Hand-over after the visit to the car-body plant.

They measure pressed and welded parts by hand and can't keep up. They want an automated optical 3D measuring cell: a six-axis arm that carries a scanner, a rotary positioner that turns the part, and a tracking station with the operator's desk. We expect to sell 150 cells a year.

**Work**
- Parts up to 200 kg, 1.2 m across and 1 m high. The first job is a car's front door, standing as it hangs on the car; it is light, but 1.2 m high with its window frame.
- The scanning optics are set for a stand-off of 300 mm.
- Warming of the scanner may add no more than 0.02 mm to a reading.
- The arm's tool flange is ISO 9409-1-50-4-M6 and carries 8 kg, since they will change tools.
- Their fixtures bolt to M8 threads on a 100 mm grid.

**Site**
- The bay is 4 x 3 m. The floor is heated, so nothing may be drilled into it.
- Everything comes in through a goods door 0.9 m wide and is rolled into place. No unit may weigh more than 350 kg.
- Supply is one 220 V, 16 A outlet. The cell is rated at 1.5 kW.
- There is grinding dust and some splashing, so the arm needs IP54.

**Safety**
- From 1 m/s the tool must stand within 0.15 m of a stop, and their own guard must be able to trigger it.
- If the mains fail in mid-move, nothing may tip, with any tool up to 8 kg.
- The desk must bear 250 N at a height of 2 m (IEC 61010-1).

We build robots and measuring equipment. We have our own machining, sheet metal, welding, painting, electronics and assembly shops, and regular suppliers for castings, forgings, mouldings, extrusions, printed parts, gears, springs, composites and catalogue parts.

**Design reasoning**

**What the bay and the door decide**

One welded base under arm and table would hold them in line, but together they come to about 560 kg against a limit of 350 kg. So the cell is three units on levelling casters, joined by keyed plugs, and the tracker measures where they stand. The cabinets are 740 x 610 mm on floor plates of 800 x 750 mm, and the table plate is 800 mm wide, so all pass the 0.9 m door.

**How high and how far the arm must reach**

The table's top is 715 mm above the floor, so a part 1 m high ends at 1715 mm. To look down on its middle, the centre of the scanner's cage hangs about 370 mm above it, with the tool axis level and 32 mm higher still. The cage sits 170 + 296 = 466 mm from the wrist. With the table 1350 mm from J1, the wrist stands 884 mm out and at a height of 2117 mm.

With the arm's foot on the cabinet, the shoulder is at about 927 mm and the distance is √(884² + 1190²) = 1480 mm. A riser lifts the shoulder to 1331 mm and cuts this to 1180 mm. Links of 600 and 700 mm reach 1300 mm. Low on a full-size part, straight ahead, the elbow folds to its 150° limit. The scanner therefore works from about 30° round the table, where it stands 700 mm from J1.

The door ends at 2150 mm in its fixture. When its outer side is turned to the arm, the top of the window frame stands 285 mm beyond the table's axis. With the scanner looking level at it, the wrist is about 1280 mm from the shoulder, which is close to the limit.

**Joint drives**

Three housings each hold two drives at right angles. All drives are hollow, so power and bus run through the joints. Each has a frameless motor, a strain wave gear with its own crossed roller bearing, a brake and two encoders. The ratio from motor to output is 101.

| Joints | Gear size | Rated / peak | Held, stretched, 8 kg (estimate) | Brake at the joint |
|---|---|---|---|---|
| J1, J2 | 32 | 178 / 433 N m | J2: 280 N m | 4 x 101 = 404 N m |
| J3, J4 | 25 | 87 / 204 N m | J3: 125 N m | 202 N m |
| J5, J6 | 17 | 31 / 70 N m | J5: 8 kg x 9.81 x 0.32 m = 25 N m, centred 150 mm in front of the flange, without the wrist's own weight | 71 N m |

J2 and J3 exceed their rating with a full payload at full stretch, so that pose is for short spells. J2 does so even with the scanner, at 205 N m, so its mean load over a measuring cycle has still to be worked out. A larger gear doesn't fit: the 142 mm gear leaves 6 mm of wall in a 154 mm barrel. At 100°/s, 280 N m takes 490 W from J2's 900 W motor, before the gear's losses.

**Castings and the closed forearm root**

Housings and links are A356, sand cast round one core, with gear seats milled afterwards. The links have 5 mm walls. Taken as a 60 x 106 mm box, the upper arm's slim end would see only 10 MPa under 430 N m, where even untreated A356 yields at about 80 MPa. Fatigue round the hubs' openings is still to be calculated.

At J2, J3 and J5 a link is bolted from its open hub. The forearm's root on J4 has no such opening, so it seats on a 90° cone and eight slanted M5 screws draw it on from outside. Two 7-pole looms with plugs let a module come off without opening its drives.

Shafts, motor cases and flanges are turned, with stator bore and bearing seat cut in one chucking. The slanted rear caps are moulded in PC-ABS and the flat hub caps are printed in PA12. Both sit on foam gaskets with solid stops. Lip seals close the joints, and V-rings keep the gears' grease out of the hollow shafts.

**A scanner that warms without lying**

Cameras and lasers give off 2 x 4 + 2 x 2 = 12 W. They stand on one 24 mm aluminium plate, which leads the heat into the stem. The cage of tracking targets stands on three glass-epoxy spacers, away from that heat.

A carbon cage would grow less, but needs moulded nodes. Aluminium lets us cut 28 struts from plate and saw 12 nodes from an extrusion. Its growth is corrected from two temperature sensors. With 1 K of error left, 23 ppm x 300 mm = 0.007 mm in depth, and about 0.006 mm across the cage. The 12 target pods, 1800 a year, are die-cast, and each carries its markers in a different pattern.

**Turning 200 kg**

A 750 W servo drives a sealed slewing ring through 40:1 and a 20-tooth pinion in 80 teeth, 160:1 in all. A 200 kg disc of 0.6 m radius has 36 kg m², so the rated 250 N m reaches 50°/s in about 0.13 s, before friction and the table's own inertia. Backlash of 0.15 mm at a radius of 120 mm becomes 0.75 mm at 600 mm. The tracker therefore reads six target pucks on the plate instead of trusting the gear.

Ring seat and gearbox pilot are milled in one set-up after the frame is welded. The plate is 15 mm aluminium. With half the load at one end, the bending stress is 981 N x 442 mm / 30,000 mm³ = 14 MPa, and the end sags by about 2 mm. If only the ring's 316 mm of width carried the load, the stress would be 37 MPa; even soft 5083 plate yields at about 110 MPa.

The door stands on two grooved rests, with a steady rod against its outer skin and a toggle clamp at its waist. The frame is 40-series slotted profile, so it can be rebuilt for other parts.

**Standing without anchors**

Four 12 mm steel plates put 105 kg into the bottom of the robot cabinet. With its feet 282 mm from the middle, under the covers, the estimate would leave 45 N m in hand with the scanner when J2's brake drops at speed, and nothing with 8 kg. Both cabinets' floor plates therefore reach out beyond the covers and put the feet 350 mm from the middle. Without the plate's own growth, 310 kg x 9.81 x 0.068 m adds 207 N m. That leaves 252 N m with the scanner and 207 N m with 8 kg.

At the desk, 250 N at 2 m is 500 N m. A floor plate level with the frame would put the feet about 227 mm from the middle: 1930 N x 0.227 m = 438 N m, too little. The plate therefore runs out 90 mm behind the mast. The feet are then 554 mm apart and give about 535 N m if the weight is central. With drawers open that isn't enough for a 12 mm plate, so it is 24 mm thick: 69 kg x 9.81 x 0.27 m adds 183 N m. Of the 718 N m, 218 are then in hand, and it would take 79 kg on the slides, pulled out by 280 mm, to use them up.

**Stopping and supply**

The stop has two channels, with spare inputs for the site's guard. Each drive first brakes within its peak: J2 gives 280 + 150 of its 433 N m. After 0.5 s the contactors open and the brakes fall. Logic and encoders stay on 24 V and keep counting.

The connected ratings add to 2000 + 240 + 750 + 320 = 3310 W, against 3520 W at the outlet, before losses. With 90% efficiency in the supplies and the servo drive, 2990 W / 0.9 + 320 W = 3640 W is too much. The system controller must therefore keep arm and table from drawing full power together; that limit isn't in the model yet. The scanner's cable runs outside the arm in a conduit. This limits J1 to ±135° and J4 to ±90°.

**Order of assembly and service**

Drives are built as cartridges and screwed into the housings. Boards go in behind the rear caps. Then the arm is joined from foot to wrist, plugging in the looms. The cabinet's top cover goes over the riser before the arm is bolted on; panels and side covers follow. Scanner and conduit come last. Boards are reached under three caps, and the tracker's cameras come off by their screws. The scanner's cameras are bonded, so the scanner is exchanged whole.

**Check against the brief**

- *200 kg, 1.2 x 1 m:* met for strength if the part is centred. With 200 kg at the plate's end, feet at 282 mm would bring the positioner to the point of tipping; on feet at 350 mm it stands, as 234 kg x 350 mm outweighs 200 kg x 250 mm. Full coverage of the part is to be tested.
- *300 mm stand-off:* met above a part 1 m high, with the wrist at 1180 of 1300 mm; to be tested at the top of the door's outer side.
- *Warming under 0.02 mm:* 0.007 and 0.006 mm by calculation; to be tested.
- *8 kg at the ISO flange:* met for short spells, with the load centred within 150 mm of the flange; missed as a continuous load at full stretch, where J2 is over its rating with the scanner too. We must ask the buyer whether any tool stays there for long, as that takes larger gears and barrels, which have still to be worked out and which the model doesn't have.
- *M8 grid:* met, except two places left out over the ring's bolts and four that carry datum posts.
- *4 x 3 m bay:* met for the units, the turning door and the floor cables, at about 3.1 x 2.6 m. The arm can swing beyond it, so controller limits and guard must hold it in.
- *No drilling, 0.9 m door:* met; the widest piece is 800 mm.
- *350 kg a unit:* about 326 kg for the heaviest, to be weighed. The pieces of the whole cell add up to about 830 kg.
- *220 V, 16 A, 1.5 kW:* missed if everything draws full power at once, at about 3640 W, so the power limit named above must be added; consumption over a cycle is to be tested, as are peaks with arm and table moving together.
- *IP54:* to be tested.
- *Stop within 0.15 m:* about 0.1 m in 0.2 s by calculation; to be tested. Guard inputs: met.
- *No tipping on mains failure:* by estimate the feet stay down with 252 N m in hand with the scanner and 207 N m with 8 kg. Both are to be tested, since a brake can grip harder than its rating.
- *250 N at 2 m:* to be tested; by estimate the desk holds with 218 of 718 N m in hand, which also covers open drawers.
- *150 a year:* processes chosen for it; not costed.

Three more weak spots: the tracker and the desk draw their cooling air through slots without filters, so grinding dust gets in, and both need filter mats, with the tracker's fans sized to suit; joint limits are in software only; and after a mains failure the tracker may have to find the joints' zeros again. Metal dust can short 220 V parts, so a filter mat lies behind the slots of each cabinet's side covers. The fans under the arm blow in through the mats, as fans that blow out would suck dust in at the covers' gaps. A foam frame joins each fan's bracket to the mat, so that the fan draws through the seven middle columns of slots and the air leaves by the outer six. The mats also hold back air, so the cabinets' cooling is to be tested. They don't stop splashes, which can reach 220 V parts through the slots of cabinets and desk; hoods over these slots must be added to the model. The desk's computer runs on 220 V too, so it must be bought with dust filters at all its air inlets, which the model doesn't have yet. The arm controller is bought with safety-rated limits for the joints and for the arm's working space, as an arm stretched out within its joint limits could still strike someone outside the bay.

design.py (build123d, millimetres) builds the pieces and their assembly, and ends with product, the parts list, where each made piece names the folder of its shop programs. Its other words: bodies: what moves as one, the first standing still; joins: how the copies of a body hold; joints: a tree, each at 0 in the pose drawn; stops: copies that meet at the end of a range; couples: gears, screws, belts and cables; cables: drawn only; order: each copy with the way it comes from, and how far; show: about six seconds of the product at work; beside: lies by the product; yearly: how many are made in a year; spec: the ratings, loads, sizes and flows of such a product; drives: what moves each axis; tools: tool points with their payload. Part 1 of 6:

FILE: design.py
"""Optical 3D measuring cell: a six-axis arm with a cage scanner, a rotary positioner and a tracking station."""

import math
from bisect import bisect
from functools import cache
from itertools import accumulate
from typing import NamedTuple

from build123d import *


# Standard parts
INCH = 25.4
TRIPOD = round(3 / 8 * INCH, 3)  # 3/8-16 UNC, the tripod thread of ISO 1222
PITCH = {3: 0.5, 4: 0.7, 5: 0.8, 6: 1.0, 8: 1.25, 10: 1.5, 12: 1.75, TRIPOD: INCH / 16}
CLEARANCE = {3: 3.4, 4: 4.5, 5: 5.5, 6: 6.6, 8: 9, 10: 11, TRIPOD: 10.2}
CAP_HEAD = {3: (5.5, 2.5), 4: (7, 3), 5: (8.5, 4), 6: (10, 5), 8: (13, 6), 10: (16, 8), TRIPOD: (14.3, 7.9)}  # ISO 4762 and ASME B18.3: head, key
BUTTON_HEAD = {3: (5.7, 1.65, 2), 4: (7.6, 2.2, 2.5), 5: (9.5, 2.75, 3), 6: (10.5, 3.3, 4), 8: (14, 4.4, 5)}  # ISO 7380: head, height, key
LEAD_IN, DOWEL_PLAY = 0.5, 0.1
RUBBER_GRIP, STRETCH = 0.2, 0.04  # of rubber in a bore, and as a share on a shaft
RIVET_NUT_D, RIVET_NUT_L, COVER_HOLE = 6, 10, 5.5  # for the covers' M4 screws; the wide hole takes up what a welded frame is off
DRILL_POINT, TWIST_DRILL_POINT, MOULD_DRAFT = 140, 118, 1

# Arm: distances between the axes, and each axis as (angle as drawn, least, most), counted from the upright arm
SHOULDER_HEIGHT, UPPER_ARM, FOREARM, WRIST_TO_FLANGE = 262, 600, 700, 170
AXES = {"J1": (42.5, -360, 360), "J2": (25, -135, 135), "J3": (71, -150, 150), "J4": (5, -360, 360), "J5": (79, -360, 360), "J6": (-138, -360, 360)}


class Drive(NamedTuple):
    """One size of joint drive; z runs from the housing's end face toward the output."""

    size: int  # of the strain-wave gear
    body_d: float  # housing
    trim_h: float  # bright ring in the joint's gap
    seat: float  # depth of the housing's shoulder
    flange_t: float  # motor case flange, output flange
    gear_d: float
    gear_h: float
    outer_ring_h: float
    spline_d: float
    output_d: float
    mount: tuple  # bolt circle, thread, screw length, depth of the thread in the housing
    output: tuple  # bolt circle, thread, screw length, count
    web_t: float  # link's web on the output
    pilot_d: float  # output flange in the link
    dowel: tuple  # diameter and length; it clocks the link on the output flange
    case_d: float
    stator: tuple  # outside, bore, length
    bearing: tuple  # name, bore, outside, width, shoulder of the inner ring
    shaft_bore: float
    tube_bearing: tuple  # the same, at the cable tube's free end
    brake: tuple  # outside, length, torque
    rear_m: int  # thread of the rear screws and pillars
    wiring: tuple  # the motor's peak amperes, mm2 of its cores, amperes of the fuse for the trunk onward, height of a mated plug
    rating: tuple  # watts, rated and peak N m, degrees a second
    grams: tuple  # gear, stator, rotor, brake

    gear_z = property(lambda s: s.flange_t - s.seat)
    output_z = property(lambda s: s.gear_z + s.gear_h)
    link_z = property(lambda s: s.output_z + s.flange_t)
    hub_z = property(lambda s: s.trim_h + JOINT_GAP)
    front_bearing_z = property(lambda s: s.gear_z - BEARING_LIP - s.bearing[3])
    stator_z = property(lambda s: s.front_bearing_z - 2 - s.stator[2])
    case_end = property(lambda s: s.stator_z - 3)
    rear_z = property(lambda s: s.case_end - s.bearing[3])
    brake_z = property(lambda s: s.rear_z - s.brake[1])
    shaft_end = property(lambda s: s.brake_z - 1 - CODE_RING_H)
    ring_z = property(lambda s: s.shaft_end - 1 - OUTPUT_RING_H)
    head_z = property(lambda s: s.ring_z - 1)
    plate_z = property(lambda s: s.head_z - BOARD_T)
    back_z = property(lambda s: s.plate_z - END_PLATE_T)
    tube_d = property(lambda s: s.tube_bearing[1])
    tube_end = property(lambda s: s.plate_z - BEARING_FLOAT - s.tube_bearing[3])
    tube_top = property(lambda s: s.link_z + PILOT_H - TUBE_STOP)
    grip_d = property(lambda s: s.tube_bearing[2] - 2)
    hub_r = property(lambda s: s.tube_bearing[2] / 2 + 3.5)
    rear_pcd = property(lambda s: (s.case_d + s.stator[0]) / 2)
    throat_d = property(lambda s: s.case_d + 4)
    stub_d = property(lambda s: s.bearing[1] - 1)
    ring_seat_d = property(lambda s: s.stub_d - 2 * SHAFT_FLAT - 0.2)
    rotor_seat_d = property(lambda s: s.bearing[4])
    lead_d = property(lambda s: round(2.16 * CORES[s.wiring[1]], 1))  # round the motor's three cores
    lead_hole = property(lambda s: round(s.lead_d) + 1)
    lead_r = property(lambda s: (s.stator[0] - s.lead_hole) / 2 - 2)


# Gears, motors, bearings, brakes, encoders and boards
# The gears are the hollow hat type (SHG-2UH) with its diameters, torques and both bolt patterns: 12 holes in the rim, and 16 threads in the output
LARGE = Drive(32, 154, 10, 14, 6, 142, 42, 26, 80, 112, (132, 5, 45, 15), (100, 5, 25, 16), 10, 70, (5, 12), 108, (94, 56, 42), ("6805", 25, 37, 7, 28.8), 19.5, ("6703", 17, 23, 4, 18.6), (72, 18, 4), 4, (23, 2.5, 25, 22), (900, 178, 433, 100), (3100, 1300, 420, 520))
MEDIUM = Drive(25, 122, 8, 12, 5, 110, 34, 23, 62, 86, (102, 4, 35, 10), (77, 4, 20, 16), 8, 52, (4, 12), 88, (76, 44, 32), ("6804", 20, 32, 7, 23.8), 16, ("6702", 15, 21, 4, 16.6), (54, 15, 2), 3, (15, 1.5, 15, 21), (450, 87, 204, 150), (1450, 640, 200, 260))
SMALL = Drive(17, 92, 6, 10, 4, 80, 27, 16, 42, 62, (74, 3, 25, 7.5), (54, 3, 16, 16), 8, 36, (3, 10), 62, (50, 30, 22), ("6803", 17, 26, 5, 19.9), 13, ("6701", 12, 18, 4, 13.6), (34, 12, 0.7), 3, (7, 0.75, 5, 16), (180, 31, 70, 180), (560, 190, 45, 80))
GEAR_RATIO = 101  # 100:1 gear with the flexspline held and the ring as output
MOUNT_SCREWS = 12
JOINT_GAP, BEARING_LIP, SEAL_W, SPIGOT_H, CODE_RING_H, BRAKE_FLANGE_T, BOARD_T = 1, 2, 5, 2, 3, 3, 1.6
SHAFT_FLAT, BOND_GAP, PILOT_PLAY, CABLE_TUBE_WALL = 0.6, 0.04, 0.06, 1
BEARING_GRIP, BEARING_SLIP, SEAT_PLAY, SEAL_SQUEEZE = 0.011, 0.02, 0.1, 0.3
WAVE_T, WAVE_H, WAVE_FREE = 0.35, 1, 1.5  # the wave washer behind the rear bearing: strip, fitted and free height
WAVES = {32: 4, 25: 4, 17: 3}  # round that washer, by gear size
DIAPHRAGM_RECESS, FLEX_WALL, CASE_SPIGOT_H = 3, 0.8, 2.2  # the flexspline's diaphragm lies behind its rigid rim, clear of the case
PILOT_H, TUBE_STOP, PRESS_GRIP, BEARING_FLOAT = 3, 1.5, 0.03, 0.2
OUTPUT_RING_H, RING_SCREW, END_PLATE_T, GRIP_T = 4, (2.5, 4), 8, 3
PLUGS = {"motor": 34, "out": 0, "brake": -30, "encoder": -105, "inputs": -150}  # angles on a drive board; the trunk comes in at its middle
IN_PLUG_X = 1.5  # that plug is a column longer than the outgoing one, and stands clear of the controller
CORES = {4: 3.1, 2.5: 2.4, 1.5: 1.9, 0.75: 1.4}  # mm2 and diameter of fine-stranded ETFE wire
TRUNKS = {"J1": 4, "J2": 2.5, "J3": 2.5, "J4": 1.5, "J5": 1.5, "J6": 0.75}  # mm2 of the 48 V and 0 V cores through each joint
SIGNAL_D, ENCODER_D, WIRE_D, LOGIC_WIRE_D, BUTTON_WIRE_D, CORE_GAP, PIN_PITCH = 2.5, 2, 1.5, 1.2, 1, 0.4, 2
# The trunk ends in a flange socket on the outputs of J2 to J5, and each link has a loom with a plug at both ends
JOINT_PLUG_M, JOINT_SOCKET_D, JOINT_SOCKET_PCD, JOINT_SOCKET_T, JOINT_SOCKET_BACK, JOINT_SOCKET_NECK, JOINT_SOCKET_THREAD = 17, 34, 27, 3, 4, 7, 6
NOSE_L, LOOM_PLUG_L, OUTLET_Z, OUTLET_L, LOOM_D = 8, 36, 16, 26, 9  # a socket's thread, a straight plug, an angled plug's outlet
OUTLET_TURNS = {"J2": 0, "J3": 180, "J4": 0, "J5": 180}  # into the link
PEG_D, PLUG_PEGS = 3, ((IN_PLUG_X - 16.6, -2.3), (IN_PLUG_X + 16.6, -2.3), (23.8, -2.3), (51.2, -2.3), (35.6, 11.6), (35.6, 33.4))  # of the Mega-Fit headers on the large board


class Module(NamedTuple):
    """A housing for two drives at right angles: the leg runs along X, the barrel along Y."""

    name: str
    drive: Drive
    leg: float  # axis to the leg's end face
    front: float  # axis to the barrel's end face
    seam: float  # where the cap's slanted seam crosses the barrel's axis
    back: float  # of the cap
    wall: float
    blend: float  # between leg and barrel
    board_gap: tuple  # pillars under the first and the second drive board; the second gap takes a mated plug and its cores' bend
    rows: tuple  # of the leg: x, y0, y1, half height, fullness


SHOULDER = Module("Shoulder", LARGE, 170, 106, 48, 102, 6, 8, (12, 36), ((0, -98, 42, 75, 3.0), (45, -99, 67, 75, 2.8), (75, -94, 81, 75, 2.4), (105, -80, 80, 76, 2.1), (135, -77, 77, 77, 2), (170, -77, 77, 77, 2)))
ELBOW = Module("Elbow", MEDIUM, 150, 94, 36, 78, 5, 5, (10, 31), ((0, -84, 32, 59, 3.0), (35, -85, 50, 59, 2.8), (60, -78, 62, 59, 2.4), (90, -64, 63, 60, 2.1), (120, -61, 61, 61, 2), (150, -61, 61, 61, 2)))
WRIST = Module("Wrist", SMALL, 116, 70, 30, 68, 4.5, 4, (8, 24), ((0, -60, 26, 44, 3.0), (27, -61, 41, 44, 2.8), (46, -57, 50, 44, 2.4), (68, -48, 49, 45, 2.1), (92, -46, 46, 46, 2), (116, -46, 46, 46, 2)))
SEAM_SLANT, CAP_LIP, CAP_WALL, CAP_RIM_T, GASKET_T, GASKET_GAP = 28, 11, 2.5, 3, 1.5, 1
CAP_BOSS_D, CAP_STOP_W = 5.6, 1.2  # the caps are screwed down on bosses or on a lip, which leave the closed-cell EPDM gasket two thirds of its thickness
CAP_LEAN = 0.08  # away from the leg, for the mould's draft
CAP_SECTIONS = ((0, 1, 1), (0.5, 0.92, 0.55), (0.88, 0.78, 0.26), (1, 0.6, 0.15))  # share of the depth, of the radius and of the slant


class Hub(NamedTuple):
    """A link's end on a pitch drive."""

    module: Module
    out: float  # joint's middle to the cap's seat
    cap_d: float
    mouth_d: float
    slant: float  # of the cap, toward the link's end
    screws: tuple  # of the cap: bolt circle, count, angle of the first


SHOULDER_HUB, ELBOW_HUB, WRIST_HUB = Hub(SHOULDER, 208, 128, 110, 0, (118, 4, 22.5)), Hub(ELBOW, 171, 100, 85, 8, (92, 4, 22.5)), Hub(WRIST, 139, 75, 60.5, 8, (67.5, 3, 30))
HUB_FLAT = 1.5  # two clamping flats on the largest hub
HUB_CAP_T, HUB_LIP_T, LINK_WALL, LINK_DRAFT, CAST_STOCK = 6, 10, 5, 1.5, 2.5
UPPER_ARM_ROWS = ((0, -204, -124, 66, 3.4), (70, -205, -126, 66, 3.4), (190, -216, -133, 63, 3.4), (350, -206, -125, 56, 3.4), (500, -183, -110, 53, 3.4), (600, -166, -106, 53, 3.4))
FOREARM_ROWS = ((159, -61, 61, 61, 2), (215, -62, 61, 61, 2), (260, -76, 40, 58, 2.2), (320, -100, -8, 51, 2.6), (400, -121, -48, 45, 3), (520, -132, -70, 40, 3.4), (620, -136, -78, 38, 3.4), (700, -135, -80, 38, 3.2))
SPIGOT_D, SPIGOT_T, SPIGOT_CONE, SPIGOT_BORE = 92, 30, 10, 44  # J4's output ends in a cone of 90 degrees, on which the forearm seats
SPIGOT_GRIP, ROOT_THREAD = 19, 19  # under the heads of the gear's screws; of the slanted screws, which pass between them
ROOT_SCREWS, ROOT_GRIP, ROOT_SINK, ROOT_FLOOR, ROOT_GAP, ROOT_DOWEL = 8, 13, 40, 8, 0.5, (4, 12, 29)  # dowel: diameter, length, off centre

# Foot and tool flange
FOOT_D, FOOT_RIM_H, FOOT_PCD, FOOT_BOLTS, FOOT_POCKET_D, FOOT_DOWEL_D = 194, 16, 172, 6, 24, 8
FOOT_H = SHOULDER_HEIGHT - SHOULDER.leg - LARGE.hub_z
FLANGE_PCD, FLANGE_RECESS_D, FLANGE_PIN_D, FLANGE_BOSS_D = 50, 31.5, 6, 63  # ISO 9409-1-50-4-M6
FLANGE_T, FLANGE_BOSS_H, FLANGE_SCREW_PCD, FLANGE_SCREWS = 12, 4, 78, 6
END_TOP = WRIST_TO_FLANGE - WRIST.leg - FLANGE_T
END_BORE_D, END_SOCKET_Z, END_SOCKETS = 66, 33, (30, 150, 270)

# Cabinet, the same under the arm and under the table
CABINET_W, CABINET_D, CABINET_TOP, SIDE_COVER_W, SHEET_T, PLATE_T, PANEL_GAP = 740, 610, 665, 104, 1.5, 12, 1
CASTER_H, CASTER_PLATE, CASTER_HOLES, CASTER_PLATE_T, CABINET_CASTERS = 102, 90, 70, 8, (350, -328, 328)  # casters: x to each side, y in front and behind
FLOOR_PLATE = (800, 750)  # reaches out beyond the covers, so that the feet stand 350 from the middle either way
FLOOR_TOP, DECK_TOP = CASTER_H + PLATE_T, CABINET_TOP - SHEET_T
PANEL_X = CABINET_W / 2 - SIDE_COVER_W - PANEL_GAP / 2
PANEL_H, PANEL_RETURN, PANEL_SCREW_Z = 238, 37, (50, 188)
SKIRT_Z = FLOOR_TOP + 2 * (PANEL_H + PANEL_GAP)
POST, POST_WALL, POST_Y = 40, 4, 281.5
COVER_GAP, COVER_SHIM_D = 1, 12  # on each side between a bent cover and its welded frame, for coats, bending and welding; a shim at each screw is peeled to suit
POST_X = PANEL_X - SHEET_T - COVER_GAP - POST / 2
POST_HOLES = [k * (PANEL_H + PANEL_GAP) + z for k in (0, 1) for z in PANEL_SCREW_Z] + [SKIRT_Z - FLOOR_TOP + 30]
COVER_SCREWS = (345, 135)
VENT_W, VENT_PITCH, VENT_COLUMNS = 8, 42, 13
VENT_SPANS = (((378, 474), (492, 587)), ((378, 486), (503, 558)))  # even and odd columns
DECK_WING = (365, 200)
RISER_W, RISER_WALL, RISER_TOP, RISER_BOLTS, RISER_WAY_D = 284, 4, 1070, 105, 60
FOOT_SEAT_DEPTH = 1  # milled into the riser's top after welding
FOOT_Z = RISER_TOP - FOOT_SEAT_DEPTH
FAN, FAN_HOLES, FAN_T, FAN_AT, FAN_Z, FAN_BRACKET_T = 120, 105, 25, (330, 0), 530, 2
MAT_Y, MAT_Z, MAT_T, INLET_Y, INLET_RIM = 268, (366, 600), 10, 150, 12  # the filter mat behind a side cover's slots, and the foam frame between it and the fan's bracket
GROMMET_HOLE, GLAND_M, GLAND_THREAD, GLAND_H, GLAND_NUT_T, GLAND_AT = 26, 25, 18, 22, 5, (100, 255)
GLANDS = {"Cord gland": ((9, 0, 0),), "Triple gland": ((8, 5, 0), (6, -3, 4.5), (6, -3, -4.5)), "Quad gland": ((8, 5.5, 0), (6, -1.5, 6), (6, -1.5, -6), (5, -7, 0))}  # cables: diameter, x, y
LINKS = (  # the plugged cables that leave the robot's cabinet: kind of plug, source, place on its terminal strip
    ("Power", "Mains unit", 24), ("Signal", "Safety relay", 44), ("Network", "System controller", 56),  # to the positioner: 220 V, safe torque off, servo bus
    ("Power", "Mains unit", 4), ("Signal", "Safety relay", 28), ("Network", "System controller", 40), ("Signal", "System controller", 20),  # to the desk: 220 V, stop and reset, Ethernet, buttons
)
SOCKET_PITCH, SOCKET_Z, SOCKET_NECK, SOCKET_COLLAR, PLUG_THREAD, PLUG_L, ARM_SOCKET_AT = 60, 300, 12, 3, 10, 55, (40, 50)
SWITCH_AT, SWITCH_BLOCK, SWITCH_PLATE = (150, 622), (48, 50), 56  # in the rear of the robot's top cover
EARTH_AT, LUG_T, LUG_L, EARTH_D = (205, 230), 0.8, 22, 3.5
TOP_EARTH_AT, PANEL_EARTH_AT = (205, SWITCH_AT[1]), (190, 240)  # x and z of the earth screws in the two rear covers that carry mains parts
BALLAST, BALLAST_PLATES, BALLAST_BOLTS = (650, 430), 4, (280, 175)  # keeps the unit on its feet when J2's brake falls at speed
BALLAST_TOP = FLOOR_TOP + BALLAST_PLATES * PLATE_T
COVER_FOOT, COVER_LIFT, SIDE_COVER_Z = 42, 10, FLOOR_TOP + COVER_GAP  # the side cover is lifted over the heads of two caster screws
APPARATUS = {  # place, size, grams
    "Arm controller": ((-40, -150), (300, 180, 200), 7000, "six-axis robot controller 48 V 40 A and 24 V 60 W, with safe speed, safe joint and space limits, stop input, precharge and braking resistor"),
    "Joint supply": ((-40, 30), (300, 110, 90), 3200, "power supply 220 V to 48 V 2000 W"),
    "System controller": ((-100, 180), (180, 130, 120), 2200, "cell controller 24 V 30 W with Ethernet switch"),
    "Mains unit": ((215, 130), (110, 70, 90), 900, "mains filter 220 V 16 A with distribution terminals"),
    "Logic supply": ((215, 10), (110, 70, 90), 700, "power supply 220 V to 24 V 240 W"),
    "Safety relay": ((215, -110), (110, 70, 90), 800, "two-channel safety relay 24 V with instant contacts, contacts delayed 0.5 s and two 50 A contactors"),
}
EAR, EAR_T = 20, 3

# Scanner: z runs out from the tool flange, x is the way it looks
BRACKET_FLANGE_T, STEM_W, STEM_T, STEM_END, STEM_SLOTS = 10, 40, 24, 218, (128, 178, 7, 8)  # slots: from, to, width, offset
CAGE_AT, CAGE_R, STRUT_W, STRUT_T = (32, 0, 296), 97, 10, 10
NODE_D, NODE_H, NODE_R, NODE_HUB, STRUT_BOND, POD_PEG = 28, 14, 100, 8.2, 0.1, (6, 2, 2.5)  # peg: off centre, diameter, length
STRUT_PLAY = 0.25  # on each side in a node's slot: it takes the plate's tolerance, and the epoxy fills it
POD_FLATS, POD_H, POD_LEAN, POD_RIM, POD_WINDOWS, MARKER_D, MARKER_T = 46, 24, 12, 2, (28, 6), 12, 0.5  # windows: circle, diameter
POD_WALL, POD_TOP_T, POD_BOSS_D, POD_BLEND, DIE_DRAFT = 1.6, 3, 14.4, 1, 2
POD_BORE, POD_PILOT_H, POD_HEAD, POD_SPANNER, POD_THREAD = 8, 3, (19, 1.5), (15, 2), (-4.2, -10.5)  # the pod's screw; head: diameter, height; spanner holes: circle, diameter
BREAK_D, BREAK_T, SENSOR, SENSOR_NODE = 12, 4, (10, 6, 2.5), 6  # spacers between core and cage; temperature sensors
# Each pod's five side markers sit low (0), midway (1) or high (2), so that no two pods, and no two turns of a pod, look alike to the tracker
POD_CODES, MARKER_SHIFT = ("00121", "00212", "01012", "01021", "01102", "01122", "01202", "01221", "02021", "02112", "02211", "01212"), 3.5
EAR_END, EAR_W, EAR_SCREWS_Z = -112, 6, (-104, -91)  # the core's ear on the stem, from the cage's centre
CORE_R, CORE_TOP, CORE_BACK, CORE_PAD, CORE_WINDOW = 5.5, 62, -44, 12, (-31, 38, 48)  # window: from, to, half height
CAMERA_ANGLE, CAMERA_SEAT_R, CAMERA_D, CAMERA_PILOT_D, CAMERA_PEG_X, LEAD_HOLE = 37, 66, 40, 10, 14, 6
CAMERA_PILOT_H, CORE_PIN_DEPTH, CORE_THREAD = 4, 4.5, 9  # depths of the core's holes
LASER_D, LASER_L, LASER_AT, LASER_HOLDER, LASER_LIP, LASER_SCREWS = 18, 44, (12, 38, 12), (20, 36, 38), 2, (13.5, 8)  # screws: off centre, grip
INTERFACE_D, INTERFACE_L, INTERFACE_AT, INTERFACE_WAY_D, MODULE_PLAY, PIN_D = 16, 68, (6, 0, -60), 12, 0.1, 3
CORE_NODES, OPEN_SIDES = (0, 1, 8), ((0, 1), (6, 10))  # nodes that sit on the core; no strut crosses the lower camera or the stem

# Conduit, and the holders that strap it on: link, x along it, angle round it, yaw
CONDUIT_D, HOLDER_RING, HOLDER_W, HOLDER_RISE, STRAP_W, STRAP_T = 34, 5, 22, 33, 16, 3
HOLDERS = {"Lower arm strap": ("upper arm", 170, 77, -24), "Upper arm strap": ("upper arm", 446, 85, 22), "Elbow strap": ("elbow", 75, 112, -22), "Rear forearm strap": ("forearm", 320, 122, -6), "Front forearm strap": ("forearm", 520, 112, -6)}
END_CLAMP_AT, END_CLAMP_SCREWS_Z, INSERT_D, INSERT_L = (-52, -30, 34), (24, 46), 8, 7
SCANNER_CABLE_D, SCANNER_LEAD_AT = 7, (64, 108)  # where it enters the riser

# Positioner: x and y from the table's axis
POSITIONER_AT, POSITIONER_TURN = (1350, -38), -2
RING_D, RING_RACE_D, RING_H, RING_LIFT, RING_PCD, RING_INNER_PCD, RING_BOLTS = 380, 316, 32, 6, 352, 284, 8
RING_SEAT_D, RING_SEAT_DEPTH = 308, 1.5  # milled into the deck after welding
RING_Z = DECK_TOP - RING_SEAT_DEPTH
GEAR_MODULE, RING_TEETH, PINION_TEETH, BACKLASH, PINION_W = 3, 80, 20, 0.1, 24
PINION_X, PINION_Z = GEAR_MODULE * (RING_TEETH - PINION_TEETH) / 2, DECK_TOP + 3
GEARBOX_FLANGE, GEARBOX_HOLES, GEARBOX_PILOT_D, GEARBOX_SHAFT_D, KEY_W, KEY_TO = 116, 48, 70, 22, 6, 13.8
SERVO_DRIVE, SERVO_DRIVE_AT = (110, 70, 170), (215, 130)
TABLE_W, TABLE_L, TABLE_T, TABLE_R, GRID, GRID_COUNT = 800, 1200, 15, 60, 100, (7, 10)
TABLE_Z = RING_Z + RING_LIFT + RING_H
TABLE_TOP = TABLE_Z + TABLE_T
PUCK_D, PUCK_H, PUCK_SLOPE, PUCKS = 76, 24, 55, ((-345, 545), (-345, 60), (-345, -530), (345, -545), (345, 110), (345, 510))  # unevenly, so that no turn of the table looks like another
DATUM_POSTS, DATUM_POST_H, DATUM_STUD = ((-300, 450), (-300, -450), (300, -450), (300, 450)), 80, 13

# Fixture, of 40-series profile with 8 mm slots
SLOT_W, PROFILE_CORE, PROFILE_WALL = 8.2, 6.8, 5
SLOTS = {40: (4.3, 20, 12.2), 30: (2.5, 16, 9)}  # lip, cavity width, depth
RAIL_X, LONG_RAIL, CROSS_RAIL, CROSS_RAILS_Y, RAIL_H, POST_W = 200, 1000, 320, (-450, 50, 450), 40, 80
RAIL_TOP = TABLE_TOP + RAIL_H
SHORT_POST, SHORT_POSTS_Y, REST_W, REST_H, REST_GROOVE = 200, (-140, 330), 60, 34, (14, 8)
STEADY_POST, STEADY_X, TALL_POST, TALL_X = 598, -16, 1034, 16
GUSSET, GUSSET_W, GUSSET_T, GUSSET_HOLE = 80, 38, 7, 50
POST_CAP_T, ROD_D, ROD_Z, HOLDER_D, HOLDER_H = 10, 16, 1394, 30, 62
ROD_L, ROD_REACH, ROD_SWIVEL, ROD_CAP_T = 150, 122, -36, 3  # set so that its rubber cap presses on the door's skin
CLAMP_ARM, CLAMP_ARM_Z = 130, 1715
CLAMP_PIVOT, CLAMP_OPENS, CLAMP_PAD_AT, CLAMP_PAD_H = (0, 12, 38), 80, (-130, 12, -57), 12  # from the clamp's base; its spindle is set so that the pad presses on the door

# The door in the fixture: skin and inner panel as (x, z), outlines as (y, z, radius)
DOOR_BOTTOM = RAIL_TOP + SHORT_POST + REST_H - REST_GROOVE[1]
DOOR_SKIN = ((-194, DOOR_BOTTOM), (-194, 1000), (-140, 1190), (-118, 1420), (-150, 1650), (-168, 1720), (-208, 1900), (-285, 2160))
DOOR_PANEL = ((-290, 1060), (-298, 1230), (-280, 1500), (-256, 1610), (-212, 1720))
DOOR_EDGE = ((620, DOOR_BOTTOM, 30), (-350, DOOR_BOTTOM, 30), (-392, 1400, 900), (-365, 1620, 120), (-250, 1740, 300), (-20, 1950, 900), (380, 2125, 900), (810, 2150, 15), (740, 1750, 600), (770, 1480, 600), (720, 1150, 500))
DOOR_WINDOW = ((640, 1720, 10), (-85, 1690, 10), (-80, 1835, 20), (150, 1985, 900), (420, 2088, 700), (715, 2105, 15))
DOOR_STEP = ((540, 1020, 80), (-325, 1020, 40), (-345, 1640, 60), (-150, 1690, 10), (640, 1715, 10), (650, 1300, 500))
DOOR_INNER = ((440, 1085, 110), (-290, 1085, 70), (-300, 1500, 400), (-225, 1668, 20), (570, 1700, 10), (530, 1450, 500))
DOOR_OPENINGS = (((385, 1530, 50), (165, 1525, 60), (130, 1380, 120), (290, 1130, 35), (385, 1150, 35)),)
DOOR_HOLES = ((-150, 1235, 140), (-130, 1380, 66), (350, 1630, 24), (-20, 1610, 24), (450, 1530, 36), (-160, 1440, 32), (110, 1310, 30), (-20, 1300, 34), (440, 1460, 18), (70, 1130, 14), (-230, 1450, 14), (-225, 1300, 14))

# Tracking station: x and y from the desk's middle
DESK_AT, DESK_W, DESK_D, DESK_H, DESK_CASTERS = (1082, -1692), 1200, 520, 813, (485, -205, 305)
TUBE, TUBE_WALL, TOP_RAIL_H, RUNNER_T, DESK_FLOOR_T = 40, 2, 60, 20, 24
DESK_HEEL = 90  # the floor plate reaches out behind the mast, so that the station bears 250 N at a height of 2 m either way (IEC 61010-1)
MAST_RAIL_WALL = 4  # of the two rails that carry the mast
WORKTOP_W, WORKTOP_D, WORKTOP_EDGE, WORKTOP_T = 1270, 580, 25, 2
FRAME_Z0, FRAME_Z1, MID_RAIL_Z = CASTER_H + DESK_FLOOR_T, DESK_H - WORKTOP_T, 497
INNER_X, INNER_Y, LEG_X, LEG_Y = DESK_W / 2 - TUBE, DESK_D / 2 - TUBE, (DESK_W - TUBE) / 2, (DESK_D - TUBE) / 2
OPENING_Z0, OPENING_Z1, FRONT_GAP = FRAME_Z0 + TUBE, FRAME_Z1 - TOP_RAIL_H, 4
SIDE_PANEL_Y, SIDE_PANEL_DEPTH, SIDE_PANEL_SCREW_X, SIDE_PANEL_SCREWS_Z = INNER_Y - COVER_GAP, 19, 12, (320, 690)
REAR_SCREWS_Z = (190, 720)
SLIDE_L, SLIDE_T, SLIDE_H, SLIDE_TRAVEL, SLIDE_Y, SLIDE_SCREWS, BOX_SCREWS = 400, 12.7, 45, 280, -255, (60, 340), (100, 300)
SHIM_T = 1  # peeled at assembly, until each slide has its 12.7 to 13.5 between the coated faces
DRAWERS = {"Wide drawer": (-INNER_X, INNER_X, MID_RAIL_Z + TUBE, OPENING_Z1, 610, 110), "Deep drawer": (-INNER_X, -TUBE / 2, OPENING_Z0, MID_RAIL_Z, 250, 180)}  # opening, height of the slides, depth of the box
DRAWER_BOX_D, SLIDE_RISE, PULL, LOCK_DROP, LOCK_D = 396, 55, 20, 40, 19
LOCK_L, BARREL_D, CAM_L, CAM_T, CAM_SQUARE, CAM_PLAY, STRIKE = 28, 11, 42, 2, 7, 0.5, (30, 60, 6)
DOOR_T, DOOR_PIVOT, DOOR_SWING, DOOR_LOCK = 24, (544, -248), 109, (84, 360)
MAST_X, MAST_SERIES, MAST_CELLS, MAST_TOP, MAST_ARM, MAST_SCREWS_X = 18, 30, (3, 2), 2020, 302, (-30, 30)
MAST_Y, MAST_ARM_X = INNER_Y - MAST_SERIES, MAST_X + 1.5 * MAST_SERIES
MAST_CAP_PEG_L, MAST_CAP_GRIP, MAST_CAP_CORE, MAST_CAP_RIB = 6, 0.04, 6, 25  # of the arm's end caps; core: under the relieved peg's ribs; rib: degrees
MAST_SCREWS_Z = (MID_RAIL_Z + TUBE / 2, FRAME_Z1 - TOP_RAIL_H / 2)
HEAD_X, HEAD_BALL_Z, HEAD_BALL_D, HEAD_TOP, HEAD_TILTS, TRACKER_TILT, TRACKER_TURN = -198, 58, 36, 24, 35, -20, 6
HEAD_STUD, HEAD_THREAD, HEAD_SCREW_L, HEAD_WASHER = 8, 14, 1.75 * INCH, (10.5, 20, 2)  # of the head's two tripod threads
TRACKER_BODY, TRACKER_TUBE_D, TRACKER_TUBE_WALL, TRACKER_TUBE_L, TRACKER_WAY_D = (110, 76, 76), 40, 2, 350, 12
TRACKER_SOCKET, TRACKER_SOCKET_X, TRACKER_SOCKET_HEX, DATA_PLUG_M, DATA_PLUG_TURN = (16, 1.5, 8), 15, (18, 4), 12, -30  # socket: thread, pitch, length; hexagon: across flats, height
MOUNT_D, MOUNT_T, MOUNT_BORE, MOUNT_SPIGOT_L, MOUNT_PIN_Z, MOUNT_HOLES = 68, 10, 24, 25, -7, (27.5, 12)  # the cameras' seats at the tube's ends
CAMERA_FOOT_T, SHELL_COLLAR, SHELL_BOSS_D, SHELL_SEAT = 5, (45, 3), 10, 36  # collar: diameter, length; seat of the screw's head
TRACKER_ROWS = ((55, -36, 36, 36, 3), (110, -34, 35, 34, 2.6), (160, -37, 39, 37, 2.6), (215, -44, 47, 45, 2.8), (245, -43, 46, 44, 2.8), (264, -37, 39, 38, 2.8))
TRACKER_RIBS, TRACKER_BOND = (20, 10, 8), 0.2  # pitch, width and depth of the grooves
TRACKER_FINS = (8, 11, 6, 13)  # the cross grooves in the back: count, pitch, width, lower end
TRACKER_STEP, TRACKER_VENTS = (112, 1), (7, 8, 3, 2, 26)  # step: place, depth; vents: count, pitch, width, from, to
TRACKER_FLANGE_X, TRACKER_SCREWS = 254, (20, 19)
TRACKER_WALL, TRACKER_RIB_X, TRACKER_LENS_X, TRACKER_LENS_D = 2.6, 160, 222, 54
MONITOR, MONITOR_AT, MONITOR_TURN, MONITOR_TILT, MONITOR_LIFT = (552, 326), (338, 42), -9, 10, 98
KEYBOARD_AT, MOUSE_AT, RAMP_START = (290, -120), (580, -110), (1410, -1200)
WALL_Y, PLUG_AT = 1090, (330, 760)  # the floor cables run back to the wall and along it
BOX_AT, BOX_W, BOX_D, BOX_H, HANDLE_X, HANDLE_SPAN = (-434, 117), 250, 130, 20, 102, 84
BOX_BASE_Y = BOX_D / 2 - SHEET_T - COVER_GAP
BUTTONS = {"Stop button": (36, 28), "Start button": (-14, -28), "Reset button": (52, -28), "Pause button": (-62, -28), "Mode switch": (-66, 28), "Key switch": (-14, 28)}
BUTTON_D = 19
TERMINALS, TERMINALS_AT = (110, 40, 40), (-380, 185)
DESK_GLAND, DESK_EARTH, WORKTOP_GROMMET, COMPUTER_AT = (150, 190), (230, 190), (300, 195), (250, -30)


UP, DOWN = (0, 0, 1), (0, 0, -1)
CUT, KEEP = Mode.SUBTRACT, Mode.INTERSECT


def polar(r, angle, z=0):
    return Vector(r * math.cos(math.radians(angle)), r * math.sin(math.radians(angle)), z)


def circle_of(pcd, count, z=0, start=0):
    """Places on a bolt circle."""
    return [Pos(polar(pcd / 2, start + 360 * k / count, z)) for k in range(count)]


def corners_of(x, y, z=0):
    """Places at the four corners of a centred rectangle of half-sizes x and y."""
    return [Pos(i * x, j * y, z) for i in (-1, 1) for j in (-1, 1)]


def facing(origin, way, x=None):
    """A place whose z points the given way."""
    return Plane(origin, x_dir=x, z_dir=way).location


FLIP = Rot(180, 0, 0)


def outline(points, plane=Plane.XY, edge=0.0):
    """A face through points (u, v) or (u, v, corner radius); edge chamfers the other outside corners."""
    spots = [Vector(p[0], p[1]) for p in points]
    turn = math.copysign(1, sum(a.cross(b).Z for a, b in zip(spots, spots[1:] + spots[:1])))
    runs = []
    for k, (p, here) in enumerate(zip(points, spots)):
        back, on = spots[k - 1] - here, spots[(k + 1) % len(spots)] - here
        a, b = back.normalized(), on.normalized()
        half = math.radians(a.get_angle(b)) / 2
        if len(p) > 2 and p[2]:
            reach = p[2] / math.tan(half)
            runs.append([here + a * reach, here + (a + b).normalized() * (p[2] / math.sin(half) - p[2]), here + b * reach])
        elif edge and len(p) == 2 and p[0] and b.cross(a).Z * turn > 0.99 and min(back.length, on.length) > 2.4 * edge:
            runs.append([here + a * edge, here + b * edge])
        else:
            runs.append([here])
    edges = []
    for run, following in zip(runs, runs[1:] + runs[:1]):
        if len(run) > 1:
            edges.append(Edge.make_three_point_arc(*run) if len(run) == 3 else Edge.make_line(*run))
        if (run[-1] - following[0]).length > 1e-6:
            edges.append(Edge.make_line(run[-1], following[0]))
    return plane.location * Face(Wire(edges))


def turned(profile, at=Location(), edge=0.0, mode=Mode.ADD):
    """Revolves a profile of (radius, z) about the z of a place."""
    return add(at * Solid.revolve(outline(profile, Plane.XZ, edge), 360, Axis.Z), mode=mode)


def sleeve(bore, outer, z0, z1, at=Location(), edge=0.0, mode=Mode.ADD):
    """A ring between two diameters; a bore of 0 makes it a disc."""
    return turned([(bore / 2, z0), (outer / 2, z0), (outer / 2, z1), (bore / 2, z1)], at, edge, mode)


def sector(bore, outer, z0, z1, start, angle):
    """Part of a ring."""
    return add(Rot(0, 0, start) * Solid.revolve(outline(rectangle(bore / 2, outer / 2, z0, z1), Plane.XZ), angle, Axis.Z))


def prism(points, z0, z1, plane=Plane.XY, mode=Mode.ADD):
    """Extrudes an outline between two heights above a plane."""
    return add(Solid.extrude(outline(points, plane.offset(z0)), plane.z_dir * (z1 - z0)), mode=mode)


def rectangle(x0, x1, y0, y1, radius=0):
    return [(x0, y0, radius), (x1, y0, radius), (x1, y1, radius), (x0, y1, radius)]


def block(x0, x1, y0, y1, z0, z1, radius=0, plane=Plane.XY, mode=Mode.ADD):
    """A box between its faces, with rounded upright edges."""
    return prism(rectangle(x0, x1, y0, y1, radius), z0, z1, plane, mode)


def bent(points, t):
    """The section of a bent sheet: the points follow one face, the metal lies to their left, and the inside radius is t."""
    spots = [Vector(*p) for p in points]
    ways = [(b - a).normalized() for a, b in zip(spots, spots[1:])]
    left = [Vector(-way.Y, way.X) for way in ways]
    near, far = [points[0]], [tuple(spots[0] + left[0] * t)[:2]]
    for k in range(1, len(points) - 1):
        inward = ways[k - 1].cross(ways[k]).Z > 0
        mitre = (left[k - 1] + left[k]) / (1 + left[k - 1].dot(left[k]))
        near.append((*points[k], 2 * t if inward else t))
        far.append((*tuple(spots[k] + mitre * t)[:2], t if inward else 2 * t))
    return [*near, points[-1], tuple(spots[-1] + left[-1] * t)[:2], *far[::-1]]


def tray(x, y, high, t):
    """A sheet of half-sizes x and y on z = 0, with four sides bent up; the sides at x cover the edges of the others."""
    prism(bent([(-x, high), (-x, 0), (x, 0), (x, high)], t), 2 * t - y, y - 2 * t, Plane.XZ)
    prism(bent([(-y, high), (-y, 0), (y, 0), (y, high)], t), 2 * t - x, x - 2 * t, Plane.YZ)
    for side in (-1, 1):
        block(*sorted((side * x, side * (x - t))), -y, y, 3 * t, high)


def box_tube(w, h, wall, length):
    """Along z from 0."""
    block(-w / 2, w / 2, -h / 2, h / 2, 0, length, 1.5 * wall)
    block(wall - w / 2, w / 2 - wall, wall - h / 2, h / 2 - wall, 0, length, 0.5 * wall, mode=CUT)


def cut_at(places, profile):
    tool = Solid.revolve(outline(profile, Plane.XZ), 360, Axis.Z)
    add([place * tool for place in places], mode=CUT)


def point_of(d, angle=DRILL_POINT):
    return d / 2 / math.tan(math.radians(angle / 2))


def holes(places, d, depth, blind=False, angle=DRILL_POINT):
    """Drilled holes that go down from each place."""
    cut_at(places, [(0, 0), (d / 2, 0), (d / 2, -depth), (0, -depth - blind * point_of(d, angle))])


def tapped(places, m, depth):
    """Blind threads, drilled three pitches deeper."""
    core, floor = round(m - PITCH[m] + 0.01, 1), depth + 3 * PITCH[m]
    cut_at(places, [(0, 0), (m / 2, 0), (m / 2, -depth), (core / 2, -depth), (core / 2, -floor), (0, -floor - point_of(core))])


def counterbored(places, m, depth, above):
    """Clearance holes under each screw's seat, and room for its head above."""
    hole, head = CLEARANCE[m] / 2, (CAP_HEAD[m][0] + 1) / 2
    cut_at(places, [(0, above), (head, above), (head, 0), (hole, 0), (hole, -depth), (0, -depth)])


def hexagon(across_flats):
    return [tuple(polar(across_flats / math.sqrt(3), 60 * k))[:2] for k in range(6)]


def threads_at(places, m, depth, male=False, pitch=None):
    """The threads of a bought part."""
    return [{"male": male, "d": m, "pitch": pitch or PITCH.get(m, 1), "from": list(p.position), "to": list((p * Pos(0, 0, -depth)).position)} for p in places]


def section(x, y0, y1, z, n, slope):
    """A full ellipse across X, y0 to y1 wide and z high to each side, that leans in from its parting by the draft."""
    y, half, edges = (y0 + y1) / 2, (y1 - y0) / 2, []
    lean = min(slope * z, 0.6 * half)
    turns = [k * math.pi / 400 for k in range(401)]
    rise = [abs(math.sin(t)) ** (2 / n) if 0 < k < 400 else 0 for k, t in enumerate(turns)]
    for high in (z, -z):
        fine = [Vector(x, y + (half - lean * r) * math.copysign(abs(math.cos(t)) ** (2 / n), math.cos(t)), high * r) for t, r in zip(turns, rise)]
        run = [0, *accumulate((b - a).length for a, b in zip(fine, fine[1:]))]
        spots = [(bisect(run, s := run[-1] * k / 12) - 1, s) for k in range(1, 12)]
        points = [fine[0], *(fine[i] + (fine[i + 1] - fine[i]) * ((s - run[i]) / (run[i + 1] - run[i])) for i, s in spots), fine[-1]]
        ways = [Vector(0, -lean, way * high).normalized() * (run[-1] / 12) for way in (1, -1)]
        edges.append(Edge.make_spline(points, ways, parameters=list(range(13)), scale=False))
    return Wire(edges)


def even(rows, count):
    """Rows at even steps, on curves that pass through the given ones and never overshoot them."""
    steps = [b[0] - a[0] for a, b in zip(rows, rows[1:])]
    rates = [[(v - u) / h for u, v in zip(a, b)] for a, b, h in zip(rows, rows[1:], steps)]
    slopes = [rates[0], *([2 * p * q / (p + q) if p * q > 0 else 0 for p, q in zip(a, b)] for a, b in zip(rates, rates[1:])), rates[-1]]
    out = []
    for i in range(count):
        s, k = i * sum(steps) / (count - 1), 0
        while k < len(steps) - 1 and s > steps[k]:
            s, k = s - steps[k], k + 1
        t, h = s / steps[k], steps[k]
        out.append([(1 + 2 * t) * (1 - t) ** 2 * a + t * (1 - t) ** 2 * h * p + t * t * (3 - 2 * t) * b + t * t * (t - 1) * h * q for a, b, p, q in zip(rows[k], rows[k + 1], slopes[k], slopes[k + 1])])
    return out


@cache
def flowing(rows, wall=0, draft=0.0, count=16):
    """A smooth solid along X through rows (x, y0, y1, half height, fullness); with a wall, the room inside it."""
    rows = even(rows, count)
    if wall:
        near = [(rows[max(k - 1, 0)], rows[min(k + 1, count - 1)]) for k in range(count)]
        thick = [[wall * math.hypot(1, (b[i] - a[i]) / (b[0] - a[0])) for i in (1, 2, 3)] for a, b in near]
        rows = [(r[0], r[1] + t[0], r[2] - t[1], r[3] - t[2], r[4]) for r, t in zip(rows, thick)]
    return Solid.make_loft([section(*r, math.tan(math.radians(draft))) for r in rows])


def creases(solid):
    """The edges along which two curved faces meet at an angle."""
    beside = {}
    for face in solid.faces():
        for edge in face.edges():
            beside.setdefault(edge, []).append(face)
    curved = {edge: pair for edge, pair in beside.items() if len(pair) == 2 and all(face.geom_type != GeomType.PLANE for face in pair)}
    return [edge for edge, (a, b) in curved.items() if a.normal_at(edge @ 0.5).get_angle(b.normal_at(edge @ 0.5)) > 8]


@cache
def make_screw(m, length):
    head, key = CAP_HEAD[m]
    with BuildPart() as screw:
        turned([(0, -length), (0.4 * m, -length), (m / 2, 0.1 * m - length), (m / 2, 0), (head / 2, 0), (head / 2, 0.9 * m), (0.45 * head, m), (0, m)])
        prism(hexagon(key), 0.45 * m, m, mode=CUT)
    return screw.part


@cache
def make_button_screw(m, length):
    head, high, key = BUTTON_HEAD[m]
    with BuildPart() as screw:
        turned([(0, -length), (0.4 * m, -length), (m / 2, 0.1 * m - length), (m / 2, 0), (head / 2, 0), (head / 2, 0.2 * high), (0.38 * head, 0.68 * high), (0.62 * key, high), (0, high)])
        prism(hexagon(key), 0.4 * high, high, mode=CUT)
    return screw.part


@cache
def make_set_screw(m, length):
    with BuildPart() as screw:
        turned([(0, -length), (0.38 * m, -length), (m / 2, 0.12 * m - length), (m / 2, 0), (0, 0)])
        prism(hexagon(m / 2), -0.4 * length, 0, mode=CUT)
    return screw.part


@cache
def make_nut(m, across_flats, high):
    with BuildPart() as nut:
        prism(hexagon(across_flats), 0, high)
        holes([Pos(0, 0, high)], m, high)
    return nut.part


@cache
def make_washer(bore, outer, t):
    with BuildPart() as washer:
        sleeve(bore, outer, 0, t)
    return washer.part


@cache
def make_rivet_nut():
    with BuildPart() as nut:
        sleeve(4, RIVET_NUT_D, -RIVET_NUT_L, 0)
    return nut.part


@cache
def make_dowel(d, length):
    with BuildPart() as pin:
        sleeve(0, d, 0, length, edge=d / 10)
    return pin.part


def mount_spots(s, z):
    return circle_of(s.mount[0], MOUNT_SCREWS, z, 180 / MOUNT_SCREWS)


def output_spots(s, z):
    return circle_of(s.output[0], s.output[3], z, 180 / s.output[3])


def dowel_spot(s, z):
    return circle_of(s.output[0], 1, z)


def joint_socket_spot(s):
    return Pos(0, 0, s.link_z + PILOT_H)


def joint_screw_spots(z):
    return circle_of(JOINT_SOCKET_PCD, 2, z, 90)


def rear_spots(s, z, start):
    """Three places on the motor case's wall, entered from behind."""
    return [at * FLIP for at in circle_of(s.rear_pcd, 3, z, start)]


def plug_at(s, name, z=0):
    """A plug on a drive board."""
    return polar(IN_PLUG_X if name == "in" else s.lead_r, PLUGS.get(name, 0), z)


def lead_at(s, name, z=0):
    """Where a lead leaves the back of its drive; the board lies the other way up."""
    return polar(s.hub_r + 4, 25, z) if name == "encoder" else polar(s.lead_r, -PLUGS[name], z)


def flatted_bore(s, z0, z1):
    """A bore with one flat, for the rotor shaft's ends."""
    r, flat = (s.stub_d + BOND_GAP) / 2, s.stub_d / 2 - SHAFT_FLAT + BOND_GAP / 2
    add(Solid.make_cylinder(r, z1 - z0, Plane.XY.offset(z0)) - Solid.make_box(r, 2 * r, z1 - z0, Plane((flat, -r, z0))), mode=CUT)


@cache
def make_flexspline(s):
    """The gear's fixed part: the hat-shaped flexspline with the outer ring of the crossed roller bearing."""
    r, top, race, brim = s.spline_d / 2, s.gear_z + s.outer_ring_h, s.output_d / 2 + 0.3, s.gear_z + DIAPHRAGM_RECESS
    with BuildPart() as part:
        turned([(r - FLEX_WALL, brim), (s.output_d / 2, brim), (s.output_d / 2, s.gear_z), (s.gear_d / 2, s.gear_z), (s.gear_d / 2, top), (race + 2, top), (race + 2, top - 3), (race, top - 3),
                (race, brim + FLEX_WALL), (r, brim + FLEX_WALL), (r, s.output_z - 3), (r - FLEX_WALL, s.output_z - 3)], edge=LEAD_IN)
        holes(mount_spots(s, top), CLEARANCE[s.mount[1]], s.outer_ring_h)
    return part.part


@cache
def make_circular_spline(s):
    """The gear's output: the circular spline with the inner ring of the crossed roller bearing."""
    r, teeth, back = s.spline_d / 2, s.output_z - 0.4 * s.gear_h, s.gear_z + DIAPHRAGM_RECESS + 2
    with BuildPart() as part:
        turned([(r + 2, back), (s.output_d / 2, back), (s.output_d / 2, s.output_z), (r + 0.3, s.output_z), (r + 0.3, teeth), (r + 2, teeth)], edge=LEAD_IN)
        holes(output_spots(s, s.output_z), s.output[1], 2 * s.output[1])
    return part.part


def generator_z(s):
    return s.output_z - 4 - round(0.3 * s.gear_h), s.output_z - 4

@cache
def make_wave_generator(s):
    z0, z1 = generator_z(s)
    r, hub = s.spline_d / 2 - 1, s.stub_d / 2 + 3
    with BuildPart() as part:
        turned([(0, z0), (hub, z0), (hub, z0 + 2), (0.8 * r, z0 + 2), (0.8 * r, z0), (r, z0), (r, z1), (0.8 * r, z1), (0.8 * r, z1 - 2), (0, z1 - 2)])
        flatted_bore(s, z0, z1)
    return part.part


@cache
def make_output_seal(s):
    top = s.gear_z + s.outer_ring_h
    with BuildPart() as part:
        sleeve(s.output_d - 2 * SEAL_SQUEEZE, s.output_d + 4.6, top - 3, top)
    return part.part


@cache
def make_motor_case(s):
    """Carries the stator, the front bearing and the shaft seal. It centres the gear by its rigid rim, and touches nothing that flexes."""
    r, bore, seat, pilot = s.case_d / 2, (s.stator[0] + BOND_GAP) / 2, (s.bearing[2] + BEARING_SLIP) / 2, (s.output_d - PILOT_PLAY) / 2
    rim, stop, lip, boss, face = (s.gear_d - PILOT_PLAY) / 2, s.stator_z + s.stator[2], s.bearing[2] / 2 - 2, s.bearing[2] / 2 + 3, s.gear_z + CASE_SPIGOT_H
    with BuildPart() as part:
        turned([(bore, s.case_end), (r, s.case_end), (r, -s.seat), (rim, -s.seat), (rim, s.gear_z), (pilot, s.gear_z), (pilot, face), (boss, face), (boss, s.gear_z + SEAL_W), (seat, s.gear_z + SEAL_W),
                (seat, s.gear_z), (lip, s.gear_z), (lip, s.gear_z - BEARING_LIP), (seat, s.gear_z - BEARING_LIP), (seat, s.front_bearing_z), (bore - 2, s.front_bearing_z), (bore - 2, stop), (bore, stop)], edge=LEAD_IN)
        holes(mount_spots(s, s.gear_z), CLEARANCE[s.mount[1]], s.flange_t)
        tapped(rear_spots(s, s.case_end, 0) + rear_spots(s, s.case_end, 60), s.rear_m, 2.5 * s.rear_m + 2)
    return part.part


@cache
def make_rear_flange(s):
    """Both rotor bearings slide into their seats on retaining compound, and a wave washer takes up the stack's tolerance while that cures."""
    spigot, seat, top = (s.stator[0] - BOND_GAP) / 2, (s.bearing[2] + BEARING_SLIP) / 2, s.case_end + SPIGOT_H
    lip = s.rear_z + BEARING_LIP - WAVE_H
    with BuildPart() as part:
        turned([(seat - 2, s.rear_z), (s.case_d / 2, s.rear_z), (s.case_d / 2, s.case_end), (spigot, s.case_end), (spigot, top), (seat, top), (seat, lip), (seat - 2, lip)], edge=LEAD_IN)
        holes(circle_of(s.rear_pcd, 6, s.case_end), CLEARANCE[s.rear_m], s.bearing[3])
        holes([Pos(lead_at(s, "motor", top))], s.lead_hole, top - s.rear_z)
    return part.part


@cache
def make_wave_washer(s):
    r, middle, swing = s.bearing[2] / 2 - 0.2, s.rear_z + BEARING_LIP - (WAVE_H + WAVE_T) / 2, (WAVE_FREE - WAVE_T) / 2
    wave = lambda radius: Edge.make_spline([polar(radius, a, middle + swing * math.cos(math.radians(WAVES[s.size] * a))) for a in range(0, 360, 15)], periodic=True, parameters=list(range(25)))
    with BuildPart() as part:
        add(Solid.extrude(Face.make_surface_from_curves(wave(r - 2.2), wave(r)), (0, 0, WAVE_T)))
    return part.part


@cache
def make_lead_bush(s):
    with BuildPart() as part:
        sleeve(s.lead_d, s.lead_hole + RUBBER_GRIP / 2, s.rear_z, s.case_end + SPIGOT_H, Pos(lead_at(s, "motor")))
    return part.part


def journals(s):
    """The rotor shaft's two bearing seats: from, to."""
    return (s.rear_z + 1, s.case_end + SPIGOT_H), (s.front_bearing_z, generator_z(s)[0])


@cache
def make_rotor_shaft(s):
    """Hollow; a flat at each end drives the wave generator and the brake disc, and the code ring is pressed up to the last step."""
    bore, stub, journal, seat, ring = s.shaft_bore / 2, s.stub_d / 2, (s.bearing[1] + BEARING_GRIP) / 2, s.rotor_seat_d / 2, (s.ring_seat_d + PRESS_GRIP) / 2
    front, rear, step, (cam, top) = s.front_bearing_z, s.case_end + SPIGOT_H, s.shaft_end + CODE_RING_H, generator_z(s)
    with BuildPart() as part:
        turned([(bore, s.shaft_end, 0), (ring, s.shaft_end), (ring, step), (stub, step, 0), (stub, s.rear_z + 1), (journal, s.rear_z + 1, 0), (journal, rear), (seat, rear), (seat, front), (journal, front),
                (journal, cam, 0), (stub, cam), (stub, top - 2), (bore, top - 2, 0)], edge=0.3)
        block(stub - SHAFT_FLAT, stub + 1, -stub, stub, cam, top, mode=CUT)
        block(stub - SHAFT_FLAT, stub + 1, -stub, stub, s.shaft_end, s.rear_z + 1, mode=CUT)
    return part.part


@cache
def make_stator(s):
    outer, bore, length = s.stator
    z0, z1 = s.stator_z, s.stator_z + length
    with BuildPart() as part:
        turned([(bore / 2 + 2, z0, 1), (outer / 2, z0, 1), (outer / 2, z1), (bore / 2 + 2, z1, 1), (bore / 2 + 2, z1 - 5), (bore / 2, z1 - 5), (bore / 2, z0 + 5), (bore / 2 + 2, z0 + 5)])
    return part.part


@cache
def make_rotor(s):
    with BuildPart() as part:
        sleeve(s.rotor_seat_d + BOND_GAP, s.stator[1] - 1.2, s.stator_z + 4, s.stator_z + s.stator[2] - 4, edge=0.3)
    return part.part


@cache
def make_bearing_ring(bearing, inner):
    _, bore, outside, width, shoulder = bearing
    with BuildPart() as part:
        sleeve(*((bore, shoulder) if inner else (shoulder + 0.2, outside)), 0, width, edge=0.3)
    return part.part


@cache
def make_shaft_seal(s):
    r, lip = (s.bearing[2] + RUBBER_GRIP) / 2, s.bearing[1] / 2 - SEAL_SQUEEZE
    with BuildPart() as part:
        turned([(lip + 1, 0), (r, 0), (r, SEAL_W), (r - 1.2, SEAL_W), (r - 1.2, 1.2), (lip + 1.8, 1.2), (lip + 1.8, SEAL_W - 0.5), (lip, SEAL_W - 0.5), (lip, SEAL_W - 1.2)])
    return part.part


@cache
def make_v_ring(s):
    """On the cable tube; its lip runs on the wave generator, and keeps the grease out of the hollow shaft."""
    r, back, face = (1 - STRETCH) * s.tube_d / 2, s.output_z - SPIGOT_H, generator_z(s)[1] - 2 - SEAL_SQUEEZE
    lip = s.stub_d / 2 + 0.9
    with BuildPart() as part:
        turned([(r, back), (r + 2.2, back), (r + 2.2, back - 2), (r + 1.2, back - 2.2), (lip + 0.4, face + 0.6), (lip, face), (r, back - 2.6)])
    return part.part


@cache
def make_brake_body(s):
    r, face, hole = s.brake[0] / 2, s.rear_z - BRAKE_FLANGE_T, s.stub_d / 2 + 2.5
    with BuildPart() as part:
        turned([(hole, s.brake_z), (r, s.brake_z), (r, face), (s.case_d / 2, face), (s.case_d / 2, s.rear_z), (hole, s.rear_z), (hole, face), (r - 2, face), (r - 2, face - 3), (hole, face - 3)], edge=0.3)
        holes(circle_of(s.rear_pcd, 6, s.rear_z), CLEARANCE[s.rear_m], BRAKE_FLANGE_T)
        notch = Plane.XY.rotated((0, 0, -PLUGS["motor"]))
        block(s.lead_r - s.lead_hole / 2, s.case_d, -s.lead_hole / 2, s.lead_hole / 2, face, s.rear_z, s.lead_hole / 2, notch, CUT)
    return part.part


@cache
def make_brake_disc(s):
    """Floats along the shaft's flat, between the journal and the code ring."""
    hub, face = s.stub_d / 2 + 2, s.rear_z - BRAKE_FLANGE_T
    with BuildPart() as part:
        sleeve(0, 2 * hub, s.brake_z - 0.5, s.rear_z + 0.5)
        sleeve(0, s.brake[0] - 5, face - 2.8, face - 0.2)
        flatted_bore(s, s.shaft_end, s.case_end)
    return part.part


@cache
def make_motor_code_ring(s):
    with BuildPart() as part:
        sleeve(s.ring_seat_d, s.brake[0] - 2, s.shaft_end, s.shaft_end + CODE_RING_H, edge=0.3)
    return part.part


def ring_screw_spot(s, out):
    """So far out from the cable tube's skin, in the output's code ring."""
    return facing((s.tube_d / 2 + out, 0, s.ring_z + OUTPUT_RING_H / 2), (1, 0, 0))


@cache
def make_output_code_ring(s):
    """Its nose is set against the tube's bearing, which gives the reading gap; a set screw locks it."""
    bore, nose, r, back = (s.tube_d + BOND_GAP) / 2, s.tube_bearing[4] / 2, s.tube_d / 2 + 5, s.plate_z - BEARING_FLOAT
    with BuildPart() as part:
        turned([(bore, back), (nose, back), (nose, s.ring_z), (r, s.ring_z), (r, s.ring_z + OUTPUT_RING_H), (bore, s.ring_z + OUTPUT_RING_H)], edge=0.2)
        holes([ring_screw_spot(s, 5)], RING_SCREW[0], 6)
    return part.part


def three_arms(s):
    """An outline that reaches the three pillars, and leaves the leads an open way between them."""
    half, sin = (s.case_d - s.rear_pcd) / 2 + 1, math.sin(math.radians(60))
    sweep = round(min((s.hub_r - half / sin) / (1 / sin - 1), s.rear_pcd * sin - half - 2))
    arm = [(polar(half / sin, -60), sweep), *((Vector(s.rear_pcd / 2 + half, side * half), half) for side in (-1, 1))]
    return [(*tuple(p.rotate(Axis.Z, turn))[:2], radius) for turn in (60, 180, 300) for p, radius in arm]


@cache
def make_read_head(s):
    """Reads both code rings from one board."""
    with BuildPart() as part:
        prism(three_arms(s), s.plate_z, s.head_z)
        sleeve(0, 2 * s.hub_r + 12, s.plate_z, s.head_z)
        block(-s.brake[0] / 2 + 1, -s.brake[0] / 2 + 5, -4, 4, s.head_z, s.shaft_end - 0.6)
        block(-2, 2, s.tube_d / 2 + 2, s.tube_d / 2 + 5, s.head_z, s.ring_z - 0.5)
        holes([Pos(0, 0, s.head_z)], s.tube_d + 3, BOARD_T)
        holes(circle_of(s.rear_pcd, 3, s.head_z, 60), CLEARANCE[s.rear_m], BOARD_T)
    return part.part


def tube_bearing_seat(s):
    """Diameter and depth."""
    return s.tube_bearing[2] + BEARING_SLIP, s.tube_bearing[3] + 2 * BEARING_FLOAT
